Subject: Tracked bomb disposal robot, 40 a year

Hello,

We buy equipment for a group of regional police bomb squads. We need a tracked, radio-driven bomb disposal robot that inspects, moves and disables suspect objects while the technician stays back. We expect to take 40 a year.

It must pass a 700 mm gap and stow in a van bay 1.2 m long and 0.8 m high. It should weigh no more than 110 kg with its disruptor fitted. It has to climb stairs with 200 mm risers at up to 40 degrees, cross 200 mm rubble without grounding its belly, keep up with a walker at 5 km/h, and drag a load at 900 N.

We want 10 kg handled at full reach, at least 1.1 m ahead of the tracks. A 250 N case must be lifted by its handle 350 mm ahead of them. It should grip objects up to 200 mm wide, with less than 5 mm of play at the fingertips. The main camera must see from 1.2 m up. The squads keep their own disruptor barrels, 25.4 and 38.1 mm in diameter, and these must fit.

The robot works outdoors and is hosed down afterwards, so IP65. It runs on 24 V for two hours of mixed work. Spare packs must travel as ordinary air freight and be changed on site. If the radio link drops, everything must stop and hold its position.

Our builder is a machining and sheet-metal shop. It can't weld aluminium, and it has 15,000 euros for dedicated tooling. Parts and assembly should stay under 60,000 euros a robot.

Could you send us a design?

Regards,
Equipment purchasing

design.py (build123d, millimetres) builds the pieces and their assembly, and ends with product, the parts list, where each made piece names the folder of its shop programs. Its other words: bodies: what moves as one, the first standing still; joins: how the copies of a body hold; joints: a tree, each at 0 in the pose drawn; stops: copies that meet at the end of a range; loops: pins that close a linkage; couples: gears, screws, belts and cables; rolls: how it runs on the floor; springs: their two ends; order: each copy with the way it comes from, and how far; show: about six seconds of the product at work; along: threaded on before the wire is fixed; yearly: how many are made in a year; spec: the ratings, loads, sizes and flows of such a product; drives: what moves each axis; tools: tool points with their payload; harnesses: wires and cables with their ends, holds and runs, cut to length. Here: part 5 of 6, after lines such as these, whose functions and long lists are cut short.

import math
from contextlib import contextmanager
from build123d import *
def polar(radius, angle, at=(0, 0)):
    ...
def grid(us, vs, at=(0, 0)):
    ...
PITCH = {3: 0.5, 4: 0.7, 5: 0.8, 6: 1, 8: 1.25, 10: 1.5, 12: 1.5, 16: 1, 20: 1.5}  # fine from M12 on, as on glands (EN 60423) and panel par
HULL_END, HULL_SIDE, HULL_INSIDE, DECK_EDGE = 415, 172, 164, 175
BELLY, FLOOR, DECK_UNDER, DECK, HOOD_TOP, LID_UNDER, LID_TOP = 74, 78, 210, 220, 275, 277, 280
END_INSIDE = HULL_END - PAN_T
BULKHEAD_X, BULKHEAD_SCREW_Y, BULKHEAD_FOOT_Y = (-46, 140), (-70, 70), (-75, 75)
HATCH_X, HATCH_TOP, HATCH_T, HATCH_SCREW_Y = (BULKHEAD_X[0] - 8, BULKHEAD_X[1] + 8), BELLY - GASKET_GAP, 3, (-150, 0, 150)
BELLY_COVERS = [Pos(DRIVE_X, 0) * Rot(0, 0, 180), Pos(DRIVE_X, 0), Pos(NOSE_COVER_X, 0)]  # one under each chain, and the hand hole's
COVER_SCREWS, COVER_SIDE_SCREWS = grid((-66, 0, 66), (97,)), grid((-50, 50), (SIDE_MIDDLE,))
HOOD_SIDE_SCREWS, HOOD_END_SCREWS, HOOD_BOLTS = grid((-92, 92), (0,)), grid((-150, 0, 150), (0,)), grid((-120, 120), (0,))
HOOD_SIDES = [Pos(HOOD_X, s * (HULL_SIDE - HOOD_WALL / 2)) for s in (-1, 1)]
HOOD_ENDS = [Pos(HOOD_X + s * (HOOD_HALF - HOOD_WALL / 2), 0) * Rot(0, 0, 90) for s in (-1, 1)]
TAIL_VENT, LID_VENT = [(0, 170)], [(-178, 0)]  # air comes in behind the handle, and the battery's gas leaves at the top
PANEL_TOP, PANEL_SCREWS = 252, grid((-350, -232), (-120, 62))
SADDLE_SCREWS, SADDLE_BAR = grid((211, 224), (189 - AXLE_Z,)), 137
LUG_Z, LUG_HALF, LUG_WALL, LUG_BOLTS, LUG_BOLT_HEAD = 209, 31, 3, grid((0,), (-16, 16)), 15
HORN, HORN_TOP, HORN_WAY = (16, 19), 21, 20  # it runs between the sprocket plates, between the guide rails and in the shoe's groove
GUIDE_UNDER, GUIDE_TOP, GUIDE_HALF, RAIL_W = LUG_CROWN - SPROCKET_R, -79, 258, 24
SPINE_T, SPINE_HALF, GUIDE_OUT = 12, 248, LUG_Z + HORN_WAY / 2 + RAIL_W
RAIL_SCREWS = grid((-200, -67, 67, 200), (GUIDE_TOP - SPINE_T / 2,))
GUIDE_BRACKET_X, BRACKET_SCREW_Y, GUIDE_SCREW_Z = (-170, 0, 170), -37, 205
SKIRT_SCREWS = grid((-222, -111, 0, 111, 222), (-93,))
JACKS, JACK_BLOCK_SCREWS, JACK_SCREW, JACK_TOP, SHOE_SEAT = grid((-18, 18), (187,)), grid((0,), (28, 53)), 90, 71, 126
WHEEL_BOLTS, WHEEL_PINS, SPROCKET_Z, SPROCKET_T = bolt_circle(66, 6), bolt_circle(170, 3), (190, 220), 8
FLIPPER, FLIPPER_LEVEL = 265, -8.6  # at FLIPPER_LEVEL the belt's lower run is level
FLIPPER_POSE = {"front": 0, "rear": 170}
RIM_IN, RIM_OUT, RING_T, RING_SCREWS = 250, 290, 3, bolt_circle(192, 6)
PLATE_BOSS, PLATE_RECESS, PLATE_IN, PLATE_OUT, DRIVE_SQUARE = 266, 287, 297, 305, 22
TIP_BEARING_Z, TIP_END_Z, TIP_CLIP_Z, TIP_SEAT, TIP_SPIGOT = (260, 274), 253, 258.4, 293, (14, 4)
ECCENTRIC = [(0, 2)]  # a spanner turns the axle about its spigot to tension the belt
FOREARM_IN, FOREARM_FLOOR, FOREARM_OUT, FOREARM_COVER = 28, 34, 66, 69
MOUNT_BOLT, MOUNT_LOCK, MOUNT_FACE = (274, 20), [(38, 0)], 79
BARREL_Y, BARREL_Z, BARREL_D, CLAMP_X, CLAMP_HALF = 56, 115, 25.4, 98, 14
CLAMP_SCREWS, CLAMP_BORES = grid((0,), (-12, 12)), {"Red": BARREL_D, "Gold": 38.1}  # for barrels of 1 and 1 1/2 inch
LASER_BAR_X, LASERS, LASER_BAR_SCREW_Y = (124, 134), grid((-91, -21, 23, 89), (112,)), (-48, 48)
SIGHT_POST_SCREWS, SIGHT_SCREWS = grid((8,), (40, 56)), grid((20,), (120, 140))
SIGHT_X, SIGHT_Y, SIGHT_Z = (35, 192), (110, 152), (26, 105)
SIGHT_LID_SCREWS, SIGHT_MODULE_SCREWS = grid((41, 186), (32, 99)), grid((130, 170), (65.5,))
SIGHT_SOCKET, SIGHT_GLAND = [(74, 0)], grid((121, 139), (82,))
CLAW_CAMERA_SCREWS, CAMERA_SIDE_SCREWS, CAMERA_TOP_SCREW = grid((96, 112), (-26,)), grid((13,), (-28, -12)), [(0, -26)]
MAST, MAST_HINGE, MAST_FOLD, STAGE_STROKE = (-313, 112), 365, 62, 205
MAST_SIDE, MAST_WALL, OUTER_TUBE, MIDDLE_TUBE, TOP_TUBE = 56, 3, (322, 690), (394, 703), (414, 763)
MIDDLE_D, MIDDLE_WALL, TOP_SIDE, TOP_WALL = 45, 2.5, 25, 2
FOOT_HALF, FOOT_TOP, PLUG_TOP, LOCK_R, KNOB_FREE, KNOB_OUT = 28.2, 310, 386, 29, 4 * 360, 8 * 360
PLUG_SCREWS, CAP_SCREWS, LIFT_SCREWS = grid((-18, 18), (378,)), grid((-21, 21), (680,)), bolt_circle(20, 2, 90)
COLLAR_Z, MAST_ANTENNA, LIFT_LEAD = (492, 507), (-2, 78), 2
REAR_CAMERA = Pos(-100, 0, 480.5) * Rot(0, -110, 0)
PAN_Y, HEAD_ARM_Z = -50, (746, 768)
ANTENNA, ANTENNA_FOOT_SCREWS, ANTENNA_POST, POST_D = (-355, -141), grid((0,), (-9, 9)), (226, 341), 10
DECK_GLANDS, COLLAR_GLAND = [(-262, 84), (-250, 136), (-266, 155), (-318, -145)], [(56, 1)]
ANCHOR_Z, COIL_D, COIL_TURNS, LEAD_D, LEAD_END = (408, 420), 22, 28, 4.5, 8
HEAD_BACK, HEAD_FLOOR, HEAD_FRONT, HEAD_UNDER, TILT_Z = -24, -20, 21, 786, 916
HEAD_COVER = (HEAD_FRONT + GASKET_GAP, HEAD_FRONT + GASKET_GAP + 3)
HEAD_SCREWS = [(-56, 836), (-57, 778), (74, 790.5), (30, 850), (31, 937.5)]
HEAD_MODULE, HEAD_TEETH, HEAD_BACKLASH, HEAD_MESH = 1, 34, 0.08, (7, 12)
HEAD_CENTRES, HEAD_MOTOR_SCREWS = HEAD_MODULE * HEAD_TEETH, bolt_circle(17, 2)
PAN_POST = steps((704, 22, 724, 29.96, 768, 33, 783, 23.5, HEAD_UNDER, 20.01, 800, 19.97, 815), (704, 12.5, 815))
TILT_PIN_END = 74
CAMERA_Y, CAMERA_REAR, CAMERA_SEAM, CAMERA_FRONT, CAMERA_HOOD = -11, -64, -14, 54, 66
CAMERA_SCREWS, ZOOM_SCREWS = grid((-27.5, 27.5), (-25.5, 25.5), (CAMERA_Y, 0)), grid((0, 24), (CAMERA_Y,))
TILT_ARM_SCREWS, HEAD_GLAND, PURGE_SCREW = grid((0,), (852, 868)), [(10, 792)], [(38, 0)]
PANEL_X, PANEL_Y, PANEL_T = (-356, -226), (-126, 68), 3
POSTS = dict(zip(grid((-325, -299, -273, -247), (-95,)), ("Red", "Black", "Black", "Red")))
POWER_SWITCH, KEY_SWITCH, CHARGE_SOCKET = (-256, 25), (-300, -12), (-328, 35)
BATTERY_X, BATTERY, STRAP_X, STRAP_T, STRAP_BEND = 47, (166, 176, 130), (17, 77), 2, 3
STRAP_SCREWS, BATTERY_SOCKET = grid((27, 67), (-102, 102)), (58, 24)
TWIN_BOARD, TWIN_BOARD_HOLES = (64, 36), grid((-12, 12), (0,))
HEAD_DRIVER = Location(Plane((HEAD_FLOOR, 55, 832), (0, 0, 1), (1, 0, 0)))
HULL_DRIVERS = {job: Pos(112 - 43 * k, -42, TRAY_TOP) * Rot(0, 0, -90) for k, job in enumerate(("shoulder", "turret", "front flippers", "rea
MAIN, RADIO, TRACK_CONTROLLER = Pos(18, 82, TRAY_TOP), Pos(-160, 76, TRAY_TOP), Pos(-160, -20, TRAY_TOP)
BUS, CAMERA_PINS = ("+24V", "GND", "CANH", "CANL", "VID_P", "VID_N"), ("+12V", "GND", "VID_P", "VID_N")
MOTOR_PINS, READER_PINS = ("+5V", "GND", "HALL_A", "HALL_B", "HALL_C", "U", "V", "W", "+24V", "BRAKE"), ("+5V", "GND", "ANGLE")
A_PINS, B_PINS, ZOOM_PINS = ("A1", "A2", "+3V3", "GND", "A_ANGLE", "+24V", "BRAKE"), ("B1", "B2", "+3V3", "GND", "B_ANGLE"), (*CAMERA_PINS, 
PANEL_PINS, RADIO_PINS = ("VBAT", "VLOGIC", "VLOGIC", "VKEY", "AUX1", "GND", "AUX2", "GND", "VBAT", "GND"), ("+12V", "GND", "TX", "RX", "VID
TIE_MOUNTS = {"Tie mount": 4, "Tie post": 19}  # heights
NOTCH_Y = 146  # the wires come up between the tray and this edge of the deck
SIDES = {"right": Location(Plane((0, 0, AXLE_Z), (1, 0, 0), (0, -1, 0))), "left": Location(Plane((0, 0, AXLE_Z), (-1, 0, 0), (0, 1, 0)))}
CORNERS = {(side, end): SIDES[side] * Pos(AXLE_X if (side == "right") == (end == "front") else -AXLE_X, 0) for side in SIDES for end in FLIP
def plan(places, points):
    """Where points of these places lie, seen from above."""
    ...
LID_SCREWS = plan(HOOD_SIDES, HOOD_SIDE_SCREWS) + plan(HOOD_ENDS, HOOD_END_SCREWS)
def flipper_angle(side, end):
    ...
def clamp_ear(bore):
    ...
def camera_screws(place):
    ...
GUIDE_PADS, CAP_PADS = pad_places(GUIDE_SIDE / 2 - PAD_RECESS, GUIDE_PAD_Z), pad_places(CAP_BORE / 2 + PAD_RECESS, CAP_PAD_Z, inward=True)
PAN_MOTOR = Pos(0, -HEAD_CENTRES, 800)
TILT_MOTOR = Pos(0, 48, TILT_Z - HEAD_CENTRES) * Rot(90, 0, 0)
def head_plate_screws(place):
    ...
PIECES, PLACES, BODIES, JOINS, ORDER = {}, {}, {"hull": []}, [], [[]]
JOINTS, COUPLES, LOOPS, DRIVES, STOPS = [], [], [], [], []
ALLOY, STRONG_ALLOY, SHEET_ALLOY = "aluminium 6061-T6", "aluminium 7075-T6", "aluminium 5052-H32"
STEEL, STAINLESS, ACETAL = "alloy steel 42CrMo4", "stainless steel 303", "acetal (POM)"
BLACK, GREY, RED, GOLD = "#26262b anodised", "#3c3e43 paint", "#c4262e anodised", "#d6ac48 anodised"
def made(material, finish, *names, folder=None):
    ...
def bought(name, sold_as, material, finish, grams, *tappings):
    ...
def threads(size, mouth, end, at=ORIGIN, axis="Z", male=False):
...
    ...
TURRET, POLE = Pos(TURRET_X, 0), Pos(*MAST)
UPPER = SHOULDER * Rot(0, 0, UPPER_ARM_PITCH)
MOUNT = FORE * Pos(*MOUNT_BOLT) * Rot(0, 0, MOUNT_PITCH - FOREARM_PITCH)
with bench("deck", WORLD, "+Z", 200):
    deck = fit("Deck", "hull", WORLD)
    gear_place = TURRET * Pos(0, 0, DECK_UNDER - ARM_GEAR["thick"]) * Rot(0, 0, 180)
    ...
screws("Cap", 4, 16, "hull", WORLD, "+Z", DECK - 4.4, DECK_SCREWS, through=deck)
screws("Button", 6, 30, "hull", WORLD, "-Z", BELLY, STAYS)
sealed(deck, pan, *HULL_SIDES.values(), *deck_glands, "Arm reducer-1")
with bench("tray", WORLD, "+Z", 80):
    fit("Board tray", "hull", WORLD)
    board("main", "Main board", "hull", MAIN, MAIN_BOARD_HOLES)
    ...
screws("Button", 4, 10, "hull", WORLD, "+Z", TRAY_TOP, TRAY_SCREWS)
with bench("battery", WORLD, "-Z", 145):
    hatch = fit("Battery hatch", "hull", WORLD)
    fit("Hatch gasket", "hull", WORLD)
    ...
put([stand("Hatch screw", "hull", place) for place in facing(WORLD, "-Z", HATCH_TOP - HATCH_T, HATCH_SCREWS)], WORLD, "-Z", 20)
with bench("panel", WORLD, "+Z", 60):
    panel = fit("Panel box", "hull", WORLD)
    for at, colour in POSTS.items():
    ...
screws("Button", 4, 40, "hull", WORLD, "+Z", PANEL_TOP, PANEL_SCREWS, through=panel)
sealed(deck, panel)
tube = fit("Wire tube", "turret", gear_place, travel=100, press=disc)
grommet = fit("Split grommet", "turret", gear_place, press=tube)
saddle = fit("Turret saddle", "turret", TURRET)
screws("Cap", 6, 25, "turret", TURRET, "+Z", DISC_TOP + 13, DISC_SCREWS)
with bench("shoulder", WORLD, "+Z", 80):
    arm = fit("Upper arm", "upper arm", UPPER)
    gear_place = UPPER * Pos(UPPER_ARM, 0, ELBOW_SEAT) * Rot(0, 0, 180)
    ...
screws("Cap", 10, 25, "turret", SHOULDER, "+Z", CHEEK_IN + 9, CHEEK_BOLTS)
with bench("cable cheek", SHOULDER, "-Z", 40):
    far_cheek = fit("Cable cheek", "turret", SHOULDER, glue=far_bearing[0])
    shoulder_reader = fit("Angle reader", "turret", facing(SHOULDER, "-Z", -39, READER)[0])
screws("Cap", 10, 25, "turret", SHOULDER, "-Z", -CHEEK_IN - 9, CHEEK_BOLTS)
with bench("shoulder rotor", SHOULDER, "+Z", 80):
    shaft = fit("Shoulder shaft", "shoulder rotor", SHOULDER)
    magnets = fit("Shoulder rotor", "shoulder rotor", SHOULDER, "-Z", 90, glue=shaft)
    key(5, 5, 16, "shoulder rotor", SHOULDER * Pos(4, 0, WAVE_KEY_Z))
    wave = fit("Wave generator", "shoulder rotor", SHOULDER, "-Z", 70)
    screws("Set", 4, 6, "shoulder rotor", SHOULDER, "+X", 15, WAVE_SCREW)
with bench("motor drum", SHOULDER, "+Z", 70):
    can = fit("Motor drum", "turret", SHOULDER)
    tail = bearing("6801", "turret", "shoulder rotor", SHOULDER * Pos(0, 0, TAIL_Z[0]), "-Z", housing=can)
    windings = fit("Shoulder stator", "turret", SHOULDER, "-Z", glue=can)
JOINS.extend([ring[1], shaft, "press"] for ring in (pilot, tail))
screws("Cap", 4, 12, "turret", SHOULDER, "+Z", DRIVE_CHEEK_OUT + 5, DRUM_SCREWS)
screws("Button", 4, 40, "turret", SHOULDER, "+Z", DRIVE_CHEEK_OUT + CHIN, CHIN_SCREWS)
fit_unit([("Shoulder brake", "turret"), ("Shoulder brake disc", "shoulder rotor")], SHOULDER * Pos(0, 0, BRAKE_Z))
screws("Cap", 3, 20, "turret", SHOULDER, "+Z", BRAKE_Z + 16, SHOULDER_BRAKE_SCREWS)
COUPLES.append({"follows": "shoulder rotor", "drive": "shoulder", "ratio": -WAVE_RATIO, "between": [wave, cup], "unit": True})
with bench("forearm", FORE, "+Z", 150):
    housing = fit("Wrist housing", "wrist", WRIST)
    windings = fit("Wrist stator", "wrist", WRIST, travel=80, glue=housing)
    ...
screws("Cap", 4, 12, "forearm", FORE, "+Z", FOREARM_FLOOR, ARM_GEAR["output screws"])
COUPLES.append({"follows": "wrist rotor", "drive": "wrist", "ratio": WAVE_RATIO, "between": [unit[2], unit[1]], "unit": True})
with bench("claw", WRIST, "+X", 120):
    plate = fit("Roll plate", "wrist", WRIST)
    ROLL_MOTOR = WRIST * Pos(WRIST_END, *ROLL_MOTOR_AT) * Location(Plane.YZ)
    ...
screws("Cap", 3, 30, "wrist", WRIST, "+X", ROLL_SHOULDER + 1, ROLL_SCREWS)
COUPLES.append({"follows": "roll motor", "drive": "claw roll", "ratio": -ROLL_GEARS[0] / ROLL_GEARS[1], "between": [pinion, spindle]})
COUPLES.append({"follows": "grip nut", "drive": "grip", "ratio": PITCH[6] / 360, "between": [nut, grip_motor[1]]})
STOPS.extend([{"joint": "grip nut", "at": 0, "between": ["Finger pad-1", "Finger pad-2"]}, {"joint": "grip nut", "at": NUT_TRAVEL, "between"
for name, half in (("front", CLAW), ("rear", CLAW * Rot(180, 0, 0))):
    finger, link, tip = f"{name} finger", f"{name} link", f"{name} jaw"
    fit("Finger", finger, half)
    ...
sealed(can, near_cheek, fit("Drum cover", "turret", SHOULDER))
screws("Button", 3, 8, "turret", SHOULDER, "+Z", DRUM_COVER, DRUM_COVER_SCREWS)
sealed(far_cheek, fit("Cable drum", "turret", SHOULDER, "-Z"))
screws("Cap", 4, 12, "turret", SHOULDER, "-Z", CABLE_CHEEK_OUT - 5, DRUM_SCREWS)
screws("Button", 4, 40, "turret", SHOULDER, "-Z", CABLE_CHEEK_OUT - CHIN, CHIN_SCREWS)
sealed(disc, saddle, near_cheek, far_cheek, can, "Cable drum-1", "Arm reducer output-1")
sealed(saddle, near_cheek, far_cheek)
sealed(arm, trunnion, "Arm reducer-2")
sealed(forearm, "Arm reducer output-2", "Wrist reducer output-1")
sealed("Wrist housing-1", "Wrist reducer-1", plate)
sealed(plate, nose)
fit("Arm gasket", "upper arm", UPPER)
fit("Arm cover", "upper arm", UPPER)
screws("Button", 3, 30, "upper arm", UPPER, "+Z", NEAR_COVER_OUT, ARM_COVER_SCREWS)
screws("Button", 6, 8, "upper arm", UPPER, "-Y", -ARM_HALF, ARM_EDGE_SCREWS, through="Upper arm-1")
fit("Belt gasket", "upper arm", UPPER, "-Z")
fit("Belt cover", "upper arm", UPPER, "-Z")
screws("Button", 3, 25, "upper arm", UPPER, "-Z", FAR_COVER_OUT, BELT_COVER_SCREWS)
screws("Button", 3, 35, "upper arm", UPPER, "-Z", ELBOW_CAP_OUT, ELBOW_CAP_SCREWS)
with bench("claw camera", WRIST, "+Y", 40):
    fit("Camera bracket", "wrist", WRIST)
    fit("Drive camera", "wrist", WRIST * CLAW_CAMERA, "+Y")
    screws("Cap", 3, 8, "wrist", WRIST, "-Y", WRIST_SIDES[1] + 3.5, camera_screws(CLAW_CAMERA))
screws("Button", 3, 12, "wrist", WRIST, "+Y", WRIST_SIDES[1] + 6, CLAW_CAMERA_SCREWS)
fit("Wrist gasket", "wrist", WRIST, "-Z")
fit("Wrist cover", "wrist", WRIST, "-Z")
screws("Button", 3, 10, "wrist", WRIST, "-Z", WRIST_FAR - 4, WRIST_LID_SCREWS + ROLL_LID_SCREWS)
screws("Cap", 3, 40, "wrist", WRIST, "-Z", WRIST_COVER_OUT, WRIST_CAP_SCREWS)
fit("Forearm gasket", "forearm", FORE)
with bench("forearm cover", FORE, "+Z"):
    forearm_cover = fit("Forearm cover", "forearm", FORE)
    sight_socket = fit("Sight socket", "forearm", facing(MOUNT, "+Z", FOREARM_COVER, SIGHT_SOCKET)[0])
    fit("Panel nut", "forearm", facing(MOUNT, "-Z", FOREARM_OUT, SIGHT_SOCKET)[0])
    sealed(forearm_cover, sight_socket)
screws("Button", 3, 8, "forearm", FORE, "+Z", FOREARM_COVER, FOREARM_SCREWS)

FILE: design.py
with bench("tool mount", MOUNT, "+Z", 120):
    mount_plate = fit("Mount plate", "forearm", MOUNT)
    CLAMPS = {"Red": MOUNT * Pos(CLAMP_X, BARREL_Y, BARREL_Z), "Gold": MOUNT * Pos(CLAMP_X, -BARREL_Y, BARREL_Z)}
    for colour, place in CLAMPS.items():
        fit(f"{colour} barrel clamp", "forearm", place)
        screws("Cap", 5, 20, "forearm", place, "-Z", FOREARM_COVER - BARREL_Z, CLAMP_SCREWS)
        screws("Cap", 6, 20, "forearm", place, "-Y", -10, clamp_ear(CLAMP_BORES[colour]))
    fit("Laser bar", "forearm", MOUNT)
    screws("Cap", 4, 20, "forearm", MOUNT, "-Z", FOREARM_COVER, grid((sum(LASER_BAR_X) / 2,), LASER_BAR_SCREW_Y))
    fit("Mount lamp", "forearm", facing(MOUNT, "+X", LASER_BAR_X[1], [(0, LASERS[0][1])])[0])
    for colour, place in zip(("Gold", "Gold", "Red", "Red"), facing(MOUNT, "+X", LASER_BAR_X[1], LASERS)):
        laser = fit("Aiming laser", "forearm", place)
        fit(f"{colour} laser holder", "forearm", place * Pos(0, 0, 52), glue=laser)
    fit("Sight post", "forearm", MOUNT, "-Z")
    screws("Button", 4, 16, "forearm", MOUNT, "-Z", FOREARM_COVER - 6, SIGHT_POST_SCREWS)
    with bench("sight", MOUNT, "+Y", 60):
        sight = fit("Sight housing", "forearm", MOUNT)
        fit("Sight window", "forearm", MOUNT, "+X", glue=sight)
        sight_glands = [fit("Cable gland", "forearm", place, travel=12) for place in facing(MOUNT, "-X", SIGHT_X[0], SIGHT_GLAND)]
        with bench("sight lid", MOUNT, "-Y", 40):
            sight_lid = fit("Sight lid", "forearm", MOUNT)
            sealed(sight, sight_lid)
            fit("Sight module", "forearm", MOUNT, "+Y")
            screws("Button", 3, 8, "forearm", MOUNT, "-Y", SIGHT_Y[0] - 2, SIGHT_MODULE_SCREWS, through=sight_lid)
        screws("Button", 3, 8, "forearm", MOUNT, "-Y", SIGHT_Y[0] - 2, SIGHT_LID_SCREWS)
    screws("Button", 4, 16, "forearm", MOUNT, "-Z", FOREARM_COVER - 16, SIGHT_SCREWS)
sealed(mount_plate, forearm_cover, fit("Mount bolt", "forearm", MOUNT * Pos(0, 0, MOUNT_FACE)))
screws("Button", 6, 25, "forearm", MOUNT, "+Z", MOUNT_FACE, MOUNT_LOCK, through=mount_plate)
fit("Barrel", "forearm", CLAMPS["Red"] * Rot(0, 90, 0), "-Z", 360, clamp="Red barrel clamp-1")


# Mast, antennas and camera head
made(ALLOY, BLACK, "Mast foot", "Mast cheek", "Mast collar", "Lead anchor", "Antenna foot", "Antenna holder", "Head arm", "Pan post",
     "Head housing", "Head cover", "Tilt arm", "Camera front", "Camera rear")
made(STRONG_ALLOY, BLACK, "Antenna post")
made("aluminium 6063-T6", BLACK, "Outer tube", "Middle tube", "Top tube")
made(ALLOY, "aluminium", "Mast plug", "Head motor plate", "Tilt shaft")
made(ACETAL, "black plastic", "Outer cap")
made("PA12", "black plastic", "Middle guide", "Middle cap", "Top guide", "Slip ring driver")
made("foam", "black foam", "Slide pad")  # microcellular urethane with a PTFE film on its face
made("brass C360", "brass", "Head gear")
made(STAINLESS, "stainless steel", "Head pinion")
made("PA6", "black plastic", "Tilt pin")
LIFT = "two-stage telescopic lead screw actuator, 24 V 20 W, 150 N, 2 x 205 stroke, lead 2, with end switches"
HEAD_GEAR_MOTOR = "gear motor 24 mm, 24 V 3 W, 10 rpm, 1 N m, self-locking, knurled shaft with absolute angle sensor"
bought("Lift actuator", LIFT, "steel", "bright steel", 170, threads(3, 328, 335, LIFT_SCREWS))
bought("Lift screw", LIFT, "steel", "bright steel", 150)
bought("Lift carrier", LIFT, "bronze", "bronze", 32)
bought("Lift sleeve", LIFT, "aluminium", "grey steel", 105)
bought("Lift nut", LIFT, "bronze", "bronze", 30)
bought("Head motor", HEAD_GEAR_MOTOR, "steel", "bright steel", 48, threads(3, 0, -7.2, HEAD_MOTOR_SCREWS))
bought("Head motor shaft", HEAD_GEAR_MOTOR, "steel", "bright steel", 2)
bought("Mast pivot", "shoulder screw 8 x 12, M6", STEEL, "zinc steel", 11, threads(6, 0, -8, male=True))
bought("Fold knob", "star knob 45, M8 x 16 screw", "PA6", "black plastic", 28, threads(8, 0, -16, male=True))
bought("Clamp knob", "star knob 32, M6 x 12 screw", "PA6", "black plastic", 14, threads(6, 0, -12, male=True))
bought("Antenna", "omnidirectional radio antenna 30 x 184, SMA socket", "glass fibre", "#303134 plastic", 110)
bought("Zoom block", "30x zoom block camera with LED ring, 12 V 5 W, serial control, balanced video", "plastic and glass", "black plastic", 210, threads(3, -26, -19, ZOOM_SCREWS))
for name, grams in (("Coiled lead", 50), ("Coiled lead end", 6)):
    bought(name, "coiled cable, PUR, 6 cores of 0.25 mm2, stretches to 900, moulded ends", "rubber and copper", "black rubber", grams)
bought("Camera window", "glass window 44 x 2", "glass", "clear", 8)

HEAD = POLE * Pos(0, PAN_Y)
EYE = HEAD * Pos(0, 0, TILT_Z)
ANTENNAS = [Pos(*ANTENNA, ANTENNA_POST[1]), POLE * Pos(*MAST_ANTENNA, COLLAR_Z[1])]


def padded(name, recesses, travel):
    with bench(name.lower(), POLE, "+Z", travel):
        guide = fit(name, "middle stage", POLE)
        for place in recesses:
            fit("Slide pad", "middle stage", POLE * place, travel=3, glue=guide)
    return guide


with bench("mast", POLE, "+Z", 100):
    plug = fit("Mast plug", "mast", POLE)
    lift, lift_screw, lift_carrier, lift_sleeve, lift_nut = fit_unit(
        [("Lift actuator", "mast"), ("Lift screw", "lift screw"), ("Lift carrier", "middle stage"), ("Lift sleeve", "lift sleeve"), ("Lift nut", "top stage")], POLE, travel=80)
    screws("Button", 3, 12, "mast", POLE, "-Z", OUTER_TUBE[0], LIFT_SCREWS)
    middle_guide = padded("Middle guide", GUIDE_PADS, 320)
    JOINS.append([middle_guide, lift_carrier, "glue"])
    top_guide = fit("Top guide", "top stage", POLE, travel=320, glue=lift_nut)
    top_tube = fit("Top tube", "top stage", POLE, travel=320, glue=top_guide)
    middle_tube = fit("Middle tube", "middle stage", POLE, travel=400, glue=middle_guide)
    middle_cap = padded("Middle cap", CAP_PADS, 100)
    JOINS.append([middle_cap, middle_tube, "glue"])
    outer_tube = fit("Outer tube", "mast", POLE, travel=460)
    anchor = fit("Lead anchor", "mast", POLE, travel=370)
    screws("Set", 5, 8, "mast", POLE, "-X", -MAST_SIDE / 2 - 8, [(0, sum(ANCHOR_Z) / 2)])
    fit("Mast collar", "mast", POLE, travel=290)
    collar_gland = fit("Thin cable gland", "mast", facing(POLE, "+Z", COLLAR_Z[1], COLLAR_GLAND)[0], travel=12)
    screws("Set", 6, 10, "mast", POLE, "-X", -MAST_SIDE / 2 - 10, [(0, sum(COLLAR_Z) / 2)])
    outer_cap = fit("Outer cap", "mast", POLE, travel=120)
    for s, side in ((-1, "-X"), (1, "+X")):
        screws("Button", 4, 12, "mast", POLE, side, s * MAST_SIDE / 2, PLUG_SCREWS + CAP_SCREWS)
    fit("Drive camera", "mast", POLE * REAR_CAMERA)
    screws("Button", 3, 14, "mast", POLE, "-Y", -28, camera_screws(REAR_CAMERA))
    fit("Thumb screw", "mast", facing(POLE * REAR_CAMERA, "+X", 20, CAMERA_TOP_SCREW)[0], travel=8)
fit("Mast pivot", "mast", facing(POLE, "+Y", 24.9, [(0, MAST_HINGE)])[0], travel=22)
fit("Mast pivot", "mast", facing(POLE, "-Y", -24.9, [(0, MAST_HINGE)])[0], travel=22)
stop_pin = fit("Mast pivot", "mast", facing(POLE, "-Y", -24.9, [(0, MAST_HINGE - LOCK_R)])[0], travel=22)
FOLD_KNOB = facing(POLE, "+Y", FOOT_HALF + 4, [(0, MAST_HINGE - LOCK_R)])[0]
knob = fit("Fold knob", "fold knob", FOLD_KNOB, travel=22)
joint("fold knob", "mast", "fold knob", FOLD_KNOB, kind="screw", pitch=PITCH[8], range=[0, KNOB_OUT], comes_out=True)
joint("mast fold", "hull", "mast", POLE * Pos(0, 0, MAST_HINGE), "+Y", range=[0, MAST_FOLD], after={"fold knob": KNOB_FREE}, holds_by=[knob, "Mast cheek-2"])
STOPS.extend({"joint": "mast fold", "at": at, "between": [stop_pin, "Mast cheek-1"]} for at in (0, MAST_FOLD))
joint("mast lift", "mast", "middle stage", POLE * Pos(0, 0, 430), kind="slide", range=[0, STAGE_STROKE])
joint("top stage", "middle stage", "top stage", POLE * Pos(0, 0, 440), kind="slide", range=[0, STAGE_STROKE])
joint("lift screw", "mast", "lift screw", POLE * Pos(0, 0, 380))
joint("lift sleeve", "middle stage", "lift sleeve", POLE * Pos(0, 0, 399))
COUPLES.extend([{"follows": "lift screw", "drive": "mast lift", "ratio": -360 / LIFT_LEAD, "between": [lift_screw, lift_carrier], "unit": True},
                {"follows": "lift sleeve", "drive": "lift screw", "ratio": 1, "between": [lift_sleeve, lift_screw], "unit": True},
                {"follows": "top stage", "drive": "lift sleeve", "ratio": -LIFT_LEAD / 360, "between": [lift_nut, lift_sleeve], "unit": True}])
STOPS.extend([{"joint": "mast lift", "at": 0, "between": [middle_guide, plug]}, {"joint": "mast lift", "at": STAGE_STROKE, "between": [middle_guide, outer_cap]},
              {"joint": "top stage", "at": 0, "between": [top_guide, middle_guide]}, {"joint": "top stage", "at": STAGE_STROKE, "between": [top_guide, middle_cap]}])
drive("mast lift", [lift, lift_carrier], 150, 300, 15)

coil_foot, coil, coil_top = (stand("Coiled lead end", "mast", HEAD * Pos(0, 0, ANCHOR_Z[1])), stand("Coiled lead", "mast", HEAD),
                             stand("Coiled lead end", "top stage", facing(HEAD, "-Z", PAN_POST[0][1])[0]))
put([coil_foot, coil, coil_top], HEAD, "+Z", 20)
with bench("head", HEAD, "+Z", 80):
    housing = fit("Head housing", "head", HEAD)
    rings = [bearing("6804", "head", "top stage", HEAD * Pos(0, 0, z), "-Z", housing=housing)[1] for z in (HEAD_UNDER + 7, HEAD_UNDER)]
    tilt_ring = bearing("6804", "head", "camera", facing(EYE, "+Y", 26)[0], "-Z", 20, housing=housing)[1]
    pan_gear = fit("Head gear", "top stage", HEAD * Pos(0, 0, 800), [(0, 0, 3), (60, 0, 0)])
    with bench("pan post", HEAD, "-Z", 80):
        post = fit("Pan post", "top stage", HEAD)
        pan_ring = fit_unit([("Slip ring", "top stage"), ("Slip ring rotor", "head")], HEAD * Pos(0, 0, 815))
    JOINS.extend([[pan_ring[0], post, "glue"], [coil_top, post, "glue"], [coil_foot, anchor, "glue"], *([ring, post, "press"] for ring in rings)])
    screws("Set", 3, 3, "top stage", HEAD, "+X", 12.98, [(0, 804)])
    ring_driver = fit("Slip ring driver", "head", HEAD, [(0, 0, 5.5), (60, 0, 0)], glue=housing)
    JOINS.append([pan_ring[1], ring_driver, "glue"])
    tilt_gear = fit("Head gear", "camera", facing(EYE, "-Y", 48)[0], [(0, 0, -2.5), (60, 0, 0)])
    with bench("camera", EYE, "-Y", 130):
        shell = fit("Camera front", "camera", EYE)
        fit("Camera window", "camera", EYE, "+X", glue=shell)
        fit("Tilt shaft", "camera", facing(EYE, "+Y", 0)[0], glue=shell, press=tilt_ring)
        fit("Zoom block", "camera", EYE, "-X", 80)
        screws("Button", 3, 12, "camera", EYE, "-Z", -33, ZOOM_SCREWS, through=shell)
        screws("Button", 4, 6, "camera", EYE, "-Y", -46, PURGE_SCREW, through=shell)
    screws("Set", 3, 3, "camera", EYE, "+X", 12.98, [(44, 0)])
    fit("Tilt arm", "head", HEAD, "-Y")
    screws("Button", 4, 12, "head", HEAD, "-Y", -65, TILT_ARM_SCREWS)
    tilt_pin = fit("Tilt pin", "camera", facing(EYE, "-Y", 0)[0], glue=shell)
    tilt_gland = fit("Small cable gland", "camera", facing(EYE, "-Y", -TILT_PIN_END)[0], glue=tilt_pin)
    head_gland = fit("Thin cable gland", "head", facing(HEAD, "-Y", -60, HEAD_GLAND)[0])
    for name, local, wheel, axis, unmesh in (("pan", PAN_MOTOR, pan_gear, "+Z", (0, 0, 5.3)), ("tilt", TILT_MOTOR, tilt_gear, "-Z", (0, 0, -2.5))):
        place, rotor, turn = HEAD * local, f"{name} motor", meshed((HEAD_TEETH, HEAD_TEETH), -90, 0)
        with bench(f"{name} drive", HEAD, [unmesh, (60, 0, 0)]):
            fit("Head motor plate", "head", place)
            motor = fit_unit([("Head motor", "head"), ("Head motor shaft", rotor)], place, "-Z")
            screws("Cap", 3, 8, "head", place, "+Z", 2.5, HEAD_MOTOR_SCREWS)
            pinion = fit("Head pinion", rotor, place * Rot(0, 0, turn), press=motor[1])
        screws("Button", 3, 10, "head", HEAD, "-X", HEAD_BACK, head_plate_screws(local), through=housing)
        joint(rotor, "head", rotor, place, axis)
        COUPLES.append({"follows": rotor, "drive": name, "ratio": 1, "between": [pinion, wheel]})
        drive(name, motor, 0.9, 1.5, 60, brake=False)
    board("head", "Twin driver", "head", HEAD * HEAD_DRIVER, TWIN_BOARD_HOLES)
    fit("Head arm", "top stage", POLE, "-Z", 90)
    screws("Set", 5, 6, "top stage", POLE, "+X", 20.98, [(PAN_Y, HEAD_ARM_Z[0] + 11)])
fit("Clamp knob", "top stage", facing(POLE, "+Y", TOP_SIDE / 2 + 12, [(0, HEAD_ARM_Z[0] + 8)])[0], travel=14)
fit("Head gasket", "head", HEAD, "+X")
fit("Head cover", "head", HEAD, "+X")
screws("Button", 3, 10, "head", HEAD, "+X", HEAD_COVER[1], HEAD_SCREWS)
sealed(shell, fit("Camera rear", "camera", EYE, "-X"))
screws("Cap", 3, 30, "camera", EYE, "-X", CAMERA_SEAM - 24, CAMERA_SCREWS)
joint("pan", "top stage", "head", HEAD * Pos(0, 0, 793))
joint("tilt", "head", "camera", EYE, "-Y", range=[-90, 90])  # the gears are 1 to 1, so each motor's sensor reads its axis

fit("Antenna post", "hull", Pos(*ANTENNA))
fit("Clamp knob", "hull", facing(Pos(*ANTENNA), "-X", -17, [(0, 242)])[0], travel=14)
for body, place in zip(("hull", "mast"), ANTENNAS):
    fit("Antenna holder", body, place, travel=20)
    screws("Cap", 6, 20, body, place, "+Z", 8)
    fit("Antenna", body, place * Pos(0, 0, 90), travel=42, glue=f"Antenna holder-{len(PLACES['Antenna holder'])}")


# Hood and belly covers
for name, walls in (("Hood side", HOOD_SIDES), ("Hood end", HOOD_ENDS)):
    for place in walls:
        wall = fit(name, "hull", place)
        sealed(deck, wall)
        screws("Cap", 4, 30, "hull", place, "+Z", DECK + 22, HOOD_BOLTS)
for k in (1, 2):
    sealed(f"Hood side-{k}", "Hood end-1", "Hood end-2")
fit("Lid gasket", "hull", WORLD)
with bench("lid", WORLD, "+Z"):
    vent(fit("Hood lid", "hull", WORLD), facing(WORLD, "+Z", LID_TOP, LID_VENT)[0], LID_TOP - LID_UNDER)
bought("Lid screw", "shoulder screw 5 x 5, M4", "stainless steel 304", "stainless steel", 3, threads(4, 0, -8, male=True))
put([stand("Lid screw", "hull", place) for place in facing(WORLD, "+Z", HOOD_TOP, LID_SCREWS)], WORLD, "+Z", 15)

for place in BELLY_COVERS:
    with bench(f"belly cover {BELLY_COVERS.index(place) + 1}", WORLD, "-Z", 20):
        cover = fit("Belly cover", "hull", place)
        fit("Belly gasket", "hull", place)
    screws("Button", 4, 8 if place is BELLY_COVERS[-1] else 14, "hull", place, "-Z", HATCH_TOP - HATCH_T, COVER_SCREWS, through=cover)
    screws("Button", 4, 16, "hull", place, "-Z", HATCH_TOP - HATCH_T, COVER_SIDE_SCREWS)


# Tracks and flippers
SPROCKETS = {}
for side, frame in SIDES.items():
    with bench(f"{side} guide", frame, "+Z", 100):
        fit("Guide spine", "hull", frame)
        for turn in (0, 180):
            rail = frame * Pos(0, 0, LUG_Z) * Rot(0, turn, 0) * Pos(0, 0, HORN_WAY / 2)
            fit("Track guide", "hull", rail)
            screws("Cap", 4, 25, "hull", rail, "+Z", 16, RAIL_SCREWS)
        for x in GUIDE_BRACKET_X:
            fit("Guide bracket", "hull", frame * Pos(x, 0), "+Y")
        screws("Cap", 6, 16, "hull", frame, "+Y", GUIDE_TOP + 6, grid(GUIDE_BRACKET_X, (GUIDE_SCREW_Z,)))
    screws("Cap", 6, 16, "hull", frame, "+Z", 180, grid(GUIDE_BRACKET_X, (BRACKET_SCREW_Y,)), through=HULL_SIDES[side])
    with bench(f"{side} jack", frame, "+Z", 60):
        fit("Jack block", "hull", frame)
        for place in facing(frame, "-Y", SHOE_SEAT - JACK_SCREW, JACKS):
            fit("Jack screw", "hull", place, travel=120)
        for place in facing(frame, "+Y", JACK_TOP, JACKS):
            fit("Lock nut", "hull", place)
    screws("Cap", 6, 25, "hull", frame, "+Z", 189, JACK_BLOCK_SCREWS, through=HULL_SIDES[side])
    fit("Track shoe", "hull", frame, "+Y")
    plates, outer = {}, {}
    for end in FLIPPER_POSE:
        place, wheel = HUBS[side, end], f"{side} {end} wheel"
        with bench(f"{side} {end} sprocket", frame, "+Z", 100):
            plates[end] = fit("Sprocket plate", wheel, place * Pos(0, 0, SPROCKET_Z[0]))
            pins = [dowel(10, 40, wheel, spot, "+Z", plates[end]) for spot in facing(place, "+Z", SPROCKET_Z[0] - 1, WHEEL_PINS)]
            fit("Wheel spacer", wheel, place * Pos(0, 0, SPROCKET_Z[0] + SPROCKET_T))
            outer[end] = fit("Sprocket plate", wheel, place * Pos(0, 0, SPROCKET_Z[1]))
            JOINS.extend([pin, outer[end], "press"] for pin in pins)
        fit("Wheel spacer", wheel, place * Pos(0, 0, SPROCKET_Z[1] + SPROCKET_T))
    with bench(f"{side} track", frame, "wound"):
        track, SPROCKETS[side] = fit("Track carcass", "hull", frame), plates["rear"]
        fit("Main track", "hull", frame, "wound", overmould=track)
    COUPLES.extend({"follows": f"{side} idler", "drive": f"{side} track", "between": [row["front"], row["rear"]], "belt": track} for row in (plates, outer))
    fit("Guide skirt", "hull", frame)
    screws("Button", 5, 16, "hull", frame, "+Z", GUIDE_OUT + 3, SKIRT_SCREWS)
    for end in FLIPPER_POSE:
        place, wheel, pair, tip = HUBS[side, end], f"{side} {end} wheel", f"{end} flippers", f"{side} {end} tip"
        with bench(f"{side} {end} root wheel", frame, "+Z", 60):
            root = fit("Root wheel", wheel, place)
            for z, face, way_in in ((RIM_IN - RING_T, RIM_IN - RING_T, "-Z"), (RIM_OUT, RIM_OUT + RING_T, "+Z")):
                fit("Flange ring", wheel, place * Pos(0, 0, z), way_in)
                screws("Button", 4, 10, wheel, place, way_in, face, RING_SCREWS)
        screws("Cap", 6, 75, wheel, place, "+Z", RIM_IN + 8, WHEEL_BOLTS)
        arm, plain = CORNERS[side, end] * Rot(0, 0, flipper_angle(side, end)), (side == "right") == (end == "front")
        stub = arm * Pos(FLIPPER, 0) * Rot(0, 0, 0 if plain else 180)
        # The belt hangs slack on the root wheel; the tip wheel is laid into it, and is then screwed to the plate and turned tight
        with bench(f"{side} {end} belt", frame, "wound"):
            belt = fit("Toothed belt", pair, arm)
            fit("Flipper belt", pair, arm, "wound", overmould=belt)
        with bench(f"{side} {end} tip wheel", arm, [(-70, 0, 0), (0, 0, 60)]):
            tip_wheel = fit("Tip wheel", tip, stub)
            rings = [bearing("6004", tip, pair, stub * Pos(0, 0, z), way_in, housing=tip_wheel)[1] for z, way_in in zip(TIP_BEARING_Z, ("-Z", "+Z"))]
            tip_axle = fit("Tip axle", pair, stub)
            JOINS.extend([ring, tip_axle, "press"] for ring in rings)
            fit("Tip circlip", pair, stub * Pos(0, 0, TIP_BEARING_Z[0] - 1.2), "-Z", 10, snap=tip_axle)
        fit("Thrust washer", pair, arm * Pos(0, 0, PLATE_BOSS - 1.5), travel=30)
        fit("Flipper plate" if plain else "Mirrored flipper plate", pair, arm)
        way_out = [(0, 0, -53), (0, 150 if end == "front" else -120, 0), (0, 0, 130)]
        screws("Cap", 8, 45, pair, frame, "-Z", TIP_END_Z, plan([frame.inverse() * stub], ECCENTRIC), path=way_out)
        fit("Flipper washer", pair, arm * Pos(0, 0, PLATE_RECESS))
        screws("Button", 8, 20, pair, arm, "+Z", PLATE_RECESS + 3)
        joint(tip, pair, tip, Pos(point(stub, 0, 0, 270)), "+Y")
        COUPLES.append({"follows": tip, "drive": f"{side} track" if end == "rear" else f"{side} idler", "between": [tip_wheel, root], "belt": belt})


# ======================================== Wiring ========================================
# Rails: battery 24 V, time-lag fuse 30 A, contactor, +24V for the track controller and the main board (20 A).
#   The main board fuses shoulder, turret and elbow at 6.3 A each, each flipper pair at 5 A, the forearm (7.7 A with everything running) at 8 A and the head at 2 A.
#   Each servo driver fuses its brake and its front outlet (the claw's) at 4 A, and its rear outlet (the sight's) at 2 A. Motors draw twice their listed current for seconds.
#   Full speed draws 20 A from the battery. On stairs at 0.3 m/s each track motor takes 36 A at 9 V, which is 27 A from the battery for both;
#   the controller holds the battery's current, not the motors', to 30 A.
#   VBAT, fuse 5 A: charging socket and power switch. Behind the switch, VLOGIC feeds the contactor's coil, +12V (2 A) for radio, cameras and lamps, and +3V3.
#   The power switch, the console's stop button and a lost link each drop the contactor, and all brakes close. The key switch feeds the accessory posts.
# Track motors with brakes and Hall sensors: track controller, by "Right track" and "Left track".
# Flipper, turret, shoulder, elbow and wrist motors, with brakes, Hall sensors and angle readers: a servo driver each, by "Front flippers", "Rear flippers", "Turret",
#   "Shoulder", "Elbow motor" and "Wrist". Roll and grip motors and the claw camera: the claw's twin driver. Pan and tilt motors and the zoom camera: the head's.
# Mast lift, drive cameras and lamps: main board. Aiming lasers and spot lamp: sight module.
# The claw camera and the sight module share the arm's video pair, and are switched onto it in turn. Video is 1 V, balanced about 1.6 V.
# Every axis knows its angle at power-up: flippers, shoulder and wrist by code rings, the others by absolute encoders in their motors.
# A sleeve that leaves a gland is sealed onto its wires with adhesive heat-shrink at both ends. Wires that twist in the arm's joints are fine-stranded, and lie loose there.
# The CAN and video pairs are twisted, and listed as single wires
HARNESSES = []
FREE_LENGTHS = {  # from each end or hold to the next, run by run
    "Right track": [90, 110, 100, 38, 36, 38],
    "Left track": [105, 38, 34, 39],
    "Turret": [165, 100, 31, 22, 130],
    "Front flippers": [95, 125, 95, 90, 155, 110, 145, 31, 22, 130],
    "Rear flippers": [105, 205, 65, 175, 31, 22, 130],
    "Battery": [265, 55],
    "Contactor feed": [34],
    "Track supply": [24, 58, 51],
    "Board supply": [44, 42, 124],
    "Shoulder bus": [65],
    "Turret bus": [65],
    "Front flippers bus": [70],
    "Rear flippers bus": [65],
    "Logic supply": [140],
    "Coil": [60],
    "Radio": [55],
    "Track bus": [70],
    "Panel": [90, 175, 150, 70, 130, 130, 70, 50, 50, 70],
    "Nose": [70, 115, 145, 150, 150, 105, 70, 145, 95],
    "Tail": [70, 50, 180, 140, 65, 100, 135, 90],
    "Antenna 1": [33, 80, 110, 120, 150, 180],
    "Antenna 2": [33, 90, 80, 360],
    "Mast lift": [70, 90, 190, 135, 125],
    "Rear camera": [70, 65, 180, 65, 310, 100, 85],
    "Mast": [85, 190, 85, 205],
    "Pan post": [130],
    "Head bus": [60],
    "Pan motor": [205],
    "Tilt motor": [45],
    "Zoom camera": [185, 170, 60],
    "Shoulder": [80, 70, 115, 100, 80, 165, 90, 32, 190, 155, 60, 55, 90, 210, 42, 120, 140],
    "Elbow motor": [55, 140],
    "Elbow": [115, 165, 185, 130, 135, 95, 150],
    "Wrist": [36, 200, 100, 37, 40, 70],
    "Wrist angle": [140],
    "Roll motor": [65],
    "Grip feed": [105],
    "Grip motor": [18],
    "Claw camera": [125, 95],
    "Sight socket": [105],
    "Sight": [150, 105, 100],
    "Lasers": [100, 145, 65, 42, 60, 38, 160, 145],
}
COLOURS = {"+24V": "red", "GND": "black", "CANH": "yellow", "CANL": "green", "VID_P": "white", "VID_N": "blue", "+12V": "orange", "+5V": "orange", "VBAT": "red",
           "U": "yellow", "V": "green", "W": "blue", "BRAKE": "violet", "HALL_A": "white", "HALL_B": "grey", "HALL_C": "brown"}
for name, height in TIE_MOUNTS.items():
    bought(name, f"adhesive cable tie mount 9.5 x 9.5 x {height}", "PA6", "black plastic", round(height * 0.08, 1))
PHASES, HALLS, BRAKE, LOOSE = MOTOR_PINS[5:8], MOTOR_PINS[:5], MOTOR_PINS[8:], set()
ENCODER_PINS, OUTLET = (None,) * len(MOTOR_PINS) + READER_PINS, {"+24V": "+24V_OUT"}


def harness(name, after, ends, holds, runs, wires=(), cables=()):
    """A run lists its ends, holds and the points between them; a cover stands last, in a set, and LOOSE for none."""
    lengths, laid = iter(FREE_LENGTHS.get(name, ())), []
    for first, *rest in runs:
        via, points, cover = [first], [], {"cover": "ties"} if holds and wires else {}
        for item in rest:
            if isinstance(item, str):
                via, points = [*via, next(lengths, 0), *points, item], []
            elif isinstance(item, set):
                cover = {"cover": name for name in item}
            else:
                points.append(list(item))
        laid.append({"via": via, **cover})
    HARNESSES.append({"name": name, "after": after, "ends": ends, "holds": holds, "runs": laid, "wires": list(wires), "cables": list(cables)})


def header(job, ref, **more):
    return {"board": BOARDS[job], "ref": ref, "keyed": "label", **more}


def terminal(copy, by, frame, at, out, row=None, **more):
    return {"on": copy, "by": by, "at": point(frame, *at), "out": heading(frame, out), **({"row": heading(frame, row)} if row else {}), **more}


def lead(copy, at, out):
    """The wires that a unit comes with, placed in its own frame."""
    return terminal(copy, "lead", place_of(copy), at, out)


def solder_pins(copy, at, out, row, **more):
    return terminal(copy, "solder", place_of(copy), at, out, row, pitch=2, **more)


def ferrules(copy, at, out, row=None, **more):
    return terminal(copy, "ferrule", place_of(copy), at, out, row, **more)


def place_of(copy):
    name, number = copy.rsplit("-", 1)
    return PLACES[name][int(number) - 1]


def led(frame, *points):
    return [point(frame, *p) for p in points]


def breakout(frame, at, along):
    return {"at": point(frame, *at), "along": heading(frame, along)}


def gland(copy):
    return {"by": copy, **breakout(place_of(copy), (0, 0, 8), "+Z")}


def follow(steps, copy, step):
    """Adds a step behind the one that puts the copy."""
    for k, other in enumerate(steps):
        if copy in other.get("put", ()):
            return steps.insert(k + 1, step)
        follow(other.get("steps", []), copy, step)


def tie(wall, frame, at, side, along, bundle, name="Tie mount", way_in=None, **more):
    """Sticks a mount on a wall, and ties a bundle of that diameter to it."""
    place = facing(frame * Pos(*at), side, 0)[0]
    mount = stand(name, next(body for body in BODIES if wall in BODIES[body]), place)
    follow(ORDER[0], wall, {"put": [mount], "from": heading(frame, way_in or side), "travel": 20 if way_in else 6})
    JOINS.append([mount, wall, "glue"])
    return {"tie": mount, "at": point(place, 0, 0, TIE_MOUNTS[name] + bundle / 2 + 0.2), "along": heading(frame, along), **more}


def notch(x, side, bundle):
    return tie("Deck-1", WORLD, (x, side * NOTCH_Y, DECK - 5), "-Y" if side > 0 else "+Y", "+Z", bundle, after="@deck")


def in_bulkhead(number, y, bundle):
    return tie(f"Bulkhead-{number}", WORLD, (BULKHEAD_X[number - 1], y, 198), "-Z", "+X", bundle, "Tie post", "+X", after="@rear flipper drive")


def under_deck(x, y, along, bundle):
    return tie("Deck-1", WORLD, (x, y, DECK_UNDER), "-Z", along, bundle, after="@deck")


def connect(first, first_pins, second, second_pins, gauge=26, amps=0.5, power=("+24V", "+12V", "GND"), rename={}, kind="PTFE", thin=26):
    """A wire for each net of the second end; power nets take the gauge, the others the thin one, and a brake's pair AWG24 to suit its fuse. rename: a net's name at the first end."""
    size = lambda net: 24 if "BRAKE" in second_pins and net in BRAKE else gauge if net in power else thin
    return [[f"{rename[net]}>{net}" if net in rename else net, f"{first}.{first_pins.index(net) + 1}", f"{second}.{pin}",
             f"AWG{size(net)} {kind} {COLOURS.get(net, 'grey')}", amps if net in power else 0.1]
            for pin, net in enumerate(second_pins, 1) if net and net in first_pins]


def flex(*ends, **more):
    return connect(*ends, **more, kind="PTFE flex")


def branch(ref, source=None):
    """The main board's names for the nets of one of its sockets."""
    return {"+24V": f"+24V_{ref}", "VID_P": f"{source}_P", "VID_N": f"{source}_N"}


def jumper(name, after, first, second, points, nets, gauge=26, amps=0.5, thin=26):
    harness(name, after, {"a": first, "b": second}, {}, [["a", *points, "b"]], connect("a", nets, "b", nets, gauge, amps, nets[:2], thin=thin))


# Hull drives
for k, (side, x, at) in enumerate((("Right", -29, -174), ("Left", 11, -139)), 1):
    crossing = {f"edge {n}": tie("Deck-1", WORLD, (-206, y, DECK - 5), "+X", "+Y", 6.8) for n, y in ((1, 35), (2, -70)) if side == "Right"}
    harness(f"{side} track", "@tray",
            {"motor": lead(f"Track motor-{k}", (0, 35, -174), "+Y"), "phases": terminal("Track controller-1", "MR60", TRACK_CONTROLLER, (x, -52, 16), "-Y", "+X", keyed="label"),
             "signals": terminal("Track controller-1", "Micro-Fit 2x4", TRACK_CONTROLLER, (x + 20, -52, 16), "-Y", "+X", keyed="label")},
            {**crossing, "notch": notch(at, -1, 6.8), "fork": breakout(WORLD, (at, -116, 241), "+Y")},
            [["motor", *crossing, (at, -118, 194), "notch", "fork", "phases"], ["fork", "signals"]],
            connect("motor", MOTOR_PINS, "phases", PHASES, 12, 25, PHASES) + connect("motor", MOTOR_PINS, "signals", HALLS + BRAKE))


def hull_drive(job, motor, holds, runs, reader=None):
    """From a motor, and its angle reader or its own encoder, to their driver on the tray."""
    x = point(HULL_DRIVERS[job])[0] - 8
    ends = {"motor": motor, "J4": header(job, "J4"), "J5": header(job, "J5"), **({"reader": lead(reader, (0, 0, 6), "+Z")} if reader else {})}
    angle = connect("reader", READER_PINS, "J5", READER_PINS) if reader else connect("motor", ENCODER_PINS, "J5", READER_PINS)
    harness(job.capitalize(), "@tray", ends, {**holds, "notch": notch(x, -1, 4.8), "fork": breakout(WORLD, (x, -121, 236), "+Y")},
            [*runs, ["notch", "fork", "J4"], ["fork", (x + 4, -98, 250), (x + 8, -26, 252), "J5"]],
            connect("J4", MOTOR_PINS, "motor", MOTOR_PINS, 18, 4.5 if reader else 5, PHASES, OUTLET) + angle)


hull_drive("turret", lead("Servo motor-1", (0, 28, -46), "+Y"), {"bulkhead": in_bulkhead(2, -134, 4.8)}, [["motor", (186, -95, 130), "bulkhead", "notch"]])
hull_drive("front flippers", lead("Flipper motor-1", (0, 28, -135), "+Y"),
           {"left": under_deck(242, 58, "+Y", 4.8), "right": under_deck(242, -62, "+Y", 4.8), "nose": under_deck(352, 62, "+Y", 1.8), "bulkhead": in_bulkhead(2, -112, 4.8),
            "saddle": {"tie": "Cable saddle-1", **breakout(WORLD, (217.5, 2.6 - SADDLE_BAR, 189), "+X")}},
           [["motor", (255, 96, 185), "left", "right", (243, -108, 196), "saddle", "bulkhead", (55, -118, 180), "notch"], ["reader", (362, -12, 180), "nose", (295, 88, 202), "left"]],
           "Angle reader-1")
hull_drive("rear flippers", lead("Flipper motor-2", (0, 28, -135), "+Y"), {"deck": under_deck(-223, -55, "+X", 4.8), "bulkhead": in_bulkhead(1, -108, 4.8)},
           [["motor", (-262, -70, 185), "deck", (-150, -70, 180), (-105, -100, 194), "bulkhead", "notch"], ["reader", (-330, -10, 182), (-270, -45, 192), "deck"]],
           "Angle reader-2")

# Supply
harness("Battery", "@tray", {"pack": terminal("Battery-1", "XT90", WORLD, (BATTERY_X + BATTERY_SOCKET[0], -BATTERY[1] / 2 - 2, HATCH_TOP + BATTERY_SOCKET[1]), "-Y", "+X"),
                             "fuses": ferrules("Fuse block-1", (0, -20, 15), "-Y", "+X", pitch=9)},
        {"notch": notch(-80, -1, 10.6)}, [["pack", (80, -138, 98), (10, -136, 110), (-46, -141, 152), "notch", "fuses"]],
        [["BAT", "pack.1", "fuses.1", "AWG10 silicone red", 30], ["GND", "pack.2", "fuses.2", "AWG10 silicone black", 30]])
harness("Contactor feed", "@tray", {"fuses": ferrules("Fuse block-1", (0, 20, 15), "+Y"), "contactor": ferrules("Contactor-1", (0, -17, 15), "-Y")}, {}, [["fuses", "contactor"]],
        [["BAT30", "fuses.1", "contactor.1", "AWG10 silicone red", 30]])
for name, load, x, fork, dip, gauge, amps in (
        ("Track supply", ferrules("Track controller-1", (41.5, -10, 23), "+X", "+Y", pitch=7), -7, ((-90, -30, 249), "+X"), [], 10, 30),
        ("Board supply", header("main", "J1"), 7, ((-52, 40, 259), "+Y"), [(-54, -20, 257)], 12, 20)):
    harness(name, "@tray", {"load": load, "plus": ferrules("Contactor-1", (x, 6, 26), "+Z"), "minus": ferrules("Fuse block-1", (x, 8, 26), "+Z")}, {"fork": breakout(WORLD, *fork)},
            [["load", "fork", "plus"], ["fork", *dip, "minus"]],
            [["+24V", "plus.1", "load.2", f"AWG{gauge} PTFE red", amps], ["GND", "minus.1", "load.1", f"AWG{gauge} PTFE black", amps]])
for job, ref in zip(HULL_DRIVERS, ("J3", "J4", "J5", "J6")):
    harness(f"{job.capitalize()} bus", "@tray", {"a": header("main", ref), "b": header(job, "J1")}, {}, [["a", (point(HULL_DRIVERS[job])[0] - 6, 42, 256), "b"]],
            connect("a", BUS[:4], "b", BUS, 18, 5, rename=branch(ref)))
jumper("Logic supply", "@tray", ferrules("Fuse block-1", (14, 12, 16), "+X"), header("main", "J2"), [(-46, -40, 238), (-44, 25, 244)], ("VBAT",), 18, 5)
jumper("Coil", "@tray", header("main", "J17"), ferrules("Contactor-1", (14, 10, 14), "+X", "+Y", pitch=5), [(-38, 40, 244)], ("VLOGIC", "COIL"), 24)
jumper("Radio", "@tray", header("main", "J15"), terminal("Radio-1", "JST PH 6", RADIO, (38, 0, 11), "+X", "+Y"), [(-97, 88, 250)], RADIO_PINS, amps=0.7)
jumper("Track bus", "@tray", header("main", "J16"), terminal("Track controller-1", "JST PH 3", TRACK_CONTROLLER, (32, 52, 16), "+Y", "+X"), [(-96, 62, 250), (-114, 44, 243)], BUS[1:4], amps=0.1)

PANEL = Pos(0, 0, PANEL_TOP)
panel_parts = {"power": (switch[0], POWER_SWITCH, 20, (1, 2)), "key": ("Key switch-1", KEY_SWITCH, 20, (3, 4)), "charge": ("Charge socket-1", CHARGE_SOCKET, 16, (9, 10)),
               **{f"post {pin}": (copy, at, 14, (pin,)) for copy, at, pin in zip(("Red post-1", "Black post-1", "Black post-2", "Red post-2"), POSTS, (5, 6, 8, 7))}}
harness("Panel", "@panel", {"J9": header("main", "J9"),
                            **{name: terminal(copy, "solder", PANEL, (*at, -depth), "-Z", "+X", pitch=5) for name, (copy, at, depth, _) in panel_parts.items()}},
        {"notch": notch(-100, 1, 5.2), "deck": under_deck(-223, 55, "+X", 5.2), "posts": tie("Panel box-1", PANEL, (-286, -55, -PANEL_T), "-Z", "+Y", 3.2, "Tie post")},
        [["J9", (-85, 128, 258), "notch", (-125, 100, 198), "deck", (-246, 50, 204), (-272, 0, 208), "posts"],
         ["deck", (-246, 51, 204), "power"], ["deck", (-250, 51, 204), (-280, 8, 206), "key"], ["deck", (-300, 32, 208), "charge"],
         *(["posts", name] for name in list(panel_parts)[3:])],
        [[PANEL_PINS[pin - 1], f"J9.{pin}", f"{name}.{k}", f"AWG20 PTFE {COLOURS.get(PANEL_PINS[pin - 1], 'orange')}", 3]
         for name, (*_, pins) in panel_parts.items() for k, pin in enumerate(pins, 1)])

# Lamps, drive cameras and antennas
LAMP_PINS = ("+12V", "LAMPS")
lamps = lambda first: {name: solder_pins(f"Drive lamp-{k}", (0, 0, -11), "-Z", "+Y", after="Thin nut-4") for k, name in enumerate(SIDES, first)}
lamp_wires = connect("plug", LAMP_PINS, "left", LAMP_PINS) + connect("plug", (None, None, *LAMP_PINS), "right", LAMP_PINS)
harness("Nose", "@tray", {"plug": header("main", "J13"), "J11": header("main", "J11"), "camera": lead("Drive camera-1", (0, 10, -34), "-Z"), **lamps(1)},
        {"notch": notch(56, 1, 3), "bulkhead": in_bulkhead(2, 112, 3), "side": tie(HULL_SIDES["left"], WORLD, (270, HULL_INSIDE, 200), "-Y", "+X", 3, "Tie post"),
         "corner": tie("Hull pan-1", WORLD, (END_INSIDE, 90, 190), "-X", "+Y", 2.6, "Tie post"), "wall": tie("Hull pan-1", WORLD, (END_INSIDE, -50, 204), "-X", "+Y", 1.5, after="@rear flipper drive")},
        [["plug", (50, 126, 250), "notch", "bulkhead", "side", (360, 128, 198), "corner", (400, 30, 205), "wall", (388, -112, 192), "right"], ["J11", (63, 126, 250), "notch"],
         ["side", (345, 142, 195), "left"], ["corner", (370, 40, 186), "camera"]],
        lamp_wires + connect("J11", CAMERA_PINS, "camera", CAMERA_PINS, rename=branch("J11", "NOSE")))
harness("Tail", "@tray", {"plug": header("main", "J14"), **lamps(3)},
        {"notch": notch(-25, 1, 2.1), "saddle": {"tie": "Cable saddle-2", **breakout(WORLD, (-217.5, SADDLE_BAR - 1.3, 189), "+X")},
         "bulkhead": in_bulkhead(1, 134, 2.1), "deck": under_deck(-352, 134, "+X", 2.1),
         **{name: tie("Hull pan-1", WORLD, (-END_INSIDE, y, 202), "+X", "+Y", 1.5) for name, y in (("wall", 65), ("far wall", -65))}},
        [["plug", (-25, 126, 250), "notch", "bulkhead", "saddle", "deck", "left"], ["deck", (-396, 105, 202), "wall", "far wall", (-388, -105, 196), "right"]], lamp_wires)
for k, (place, x, crossing) in enumerate(zip(ANTENNAS, (-10, 20), (True, False)), 1):
    ties = {name: under_deck(-214, y, "+Y", 3) for name, y in (("right", -110), ("middle", 0), ("left", 100))} if crossing else {"edge": under_deck(-212, 155, "+X", 3)}
    way_out = [(-195, 128, 196), "left", (-214, 55, 194), "middle", (-214, -55, 194), "right", (-250, -142, 198), (-300, -145, 196), "gland", (-312, -143, 340)] if crossing else \
        [(-165, 146, 194), "edge", (-250, 155, 194), "gland", (-245, 174, 380), (-268, 190, 505)]
    harness(f"Antenna {k}", f"Antenna-{k}", {"radio": terminal("Radio-1", "SMA", RADIO, (x, 29, 11), "+Y", keyed="label"),
                                             "antenna": terminal(f"Antenna-{k}", "SMA", place, (0, 0, 50), "-Z", fitted_in_place=True)},
            {"notch": notch(point(RADIO)[0] + x, 1, 3), **ties, "gland": gland(deck_glands[3 if crossing else 2])},
            [["radio", "notch", *way_out, point(place, 20, 0, 18), "antenna"]], cables=[{"kind": "coax RD316", "d": 3, "from": "radio", "to": "antenna"}])

# Mast and head
harness("Mast lift", knob, {"J10": header("main", "J10", fitted_in_place=True), "lift": lead(lift, (0, 0, 328), "-Z")},
        {"notch": notch(8, 1, 3.3), "bulkhead": in_bulkhead(1, 106, 3.3), "deck": under_deck(-226, 112, "+X", 3.3), "gland": gland(foot_gland)},
        [["J10", (6, 126, 252), "notch", "bulkhead", (-160, 110, 190), "deck", (-298, 112, 199), "gland", point(POLE, 0, -18, 288), "lift"]],
        cables=[{"kind": "2x0.34 PUR robot cable", "d": 3.3, "from": "J10", "to": "lift", "cores": [["LIFT1", "1", "1", "brown", 1], ["LIFT2", "2", "2", "blue", 1]]}])
harness("Rear camera", knob, {"J12": header("main", "J12", fitted_in_place=True), "camera": lead("Drive camera-3", (0, 10, -34), "-Z")},
        {"notch": notch(-9, 1, 3.2), "bulkhead": in_bulkhead(1, 120, 2.7), "deck": gland(deck_glands[1]), "collar": gland(collar_gland),
         "edge": under_deck(-213, 136, "+X", 2.7), "side": tie("Mast collar-1", POLE, (0, 37, COLLAR_Z[1]), "+Z", "+X", 3.2)},
        [["J12", (-10, 126, 250), "notch", "bulkhead", "edge", (-238, 136, 199), "deck", (-215, 126, 380), "collar", point(POLE, 44, 24, 538), "side", point(POLE, -42, 30, 510), "camera", {"sleeve"}]],
        connect("J12", CAMERA_PINS, "camera", CAMERA_PINS, rename=branch("J12", "TAIL")))
harness("Mast", coil, {"J8": header("main", "J8", fitted_in_place=True), "coil": lead(coil_foot, (0, 0, -12), "-Z")},
        {"notch": notch(-72, 1, 3.6), "edge": under_deck(-213, 88, "+X", 3.2), "deck": gland(deck_glands[0])},
        [["J8", (-58, 128, 256), "notch", (-95, 92, 196), "edge", (-234, 94, 200), (-254, 88, 194), "deck", (-282, 58, 320), "coil", {"sleeve"}]], connect("J8", BUS, "coil", BUS, 22, 0.8, rename=branch("J8", "HEAD")))
# The slip ring's leads hang 35 out of the post to be soldered, and coil up in its bore as the lead's end is pushed home
jumper("Pan post", "@head", solder_pins(coil_top, (0, 0, -12), "-Z", "+X", after=coil), lead(pan_ring[0], (0, 0, -16), "-Z"),
       led(HEAD, *((*polar(4, 90 * k), 730 + 3.6 * k) for k in range(17))), BUS, amps=0.8, thin=28)
jumper("Head bus", BOARDS["head"], lead(pan_ring[1], (0, 0, 7), "+Z"), header("head", "J1", fitted_in_place=True), [point(HEAD, 3, 14, 829), point(HEAD, 10, 34, 828)], BUS, amps=0.8)
jumper("Pan motor", BOARDS["head"], lead("Head motor-1", (0, -12, -18), "-Y"), header("head", "J3"),
       led(HEAD, (-14, -51, 795), (-15, -50, 818), (10, -25, 824), (16, 36, 826), (12, 46, 852)), B_PINS, thin=28)
jumper("Tilt motor", BOARDS["head"], lead("Head motor-2", (12, 0, -18), "+X"), header("head", "J2"), [point(HEAD, 15, 64, 866)], A_PINS[:5], thin=28)

harness("Zoom camera", BOARDS["head"], {"J4": header("head", "J4", fitted_in_place=True), "camera": lead("Zoom block-1", (0, CAMERA_Y - 17, 0), "-Y")},
        {"gland": gland(head_gland), "pin": gland(tilt_gland)},
        [["J4", *led(HEAD, (12, 58, 822), (16, 0, 819), (17, -46, 819), (18, -48, 800)), "gland"],
         ["gland", *led(HEAD, (7, -100, 815), (2, -116, 885)), "pin", {"sleeve"}], ["pin", "camera", LOOSE]],
        flex("J4", ZOOM_PINS, "camera", ZOOM_PINS, rename=branch("J4", "CAM"), thin=28))


# Arm
def inline(out, **more):
    """One half of the plug pair in the upper arm, in the forearm's own feed."""
    return terminal("Upper arm-1", "XT30", UPPER, (165, 34, 17), out, "+Z", **more)


STATOR_PINS, FEED = MOTOR_PINS[:8], BUS[:2]
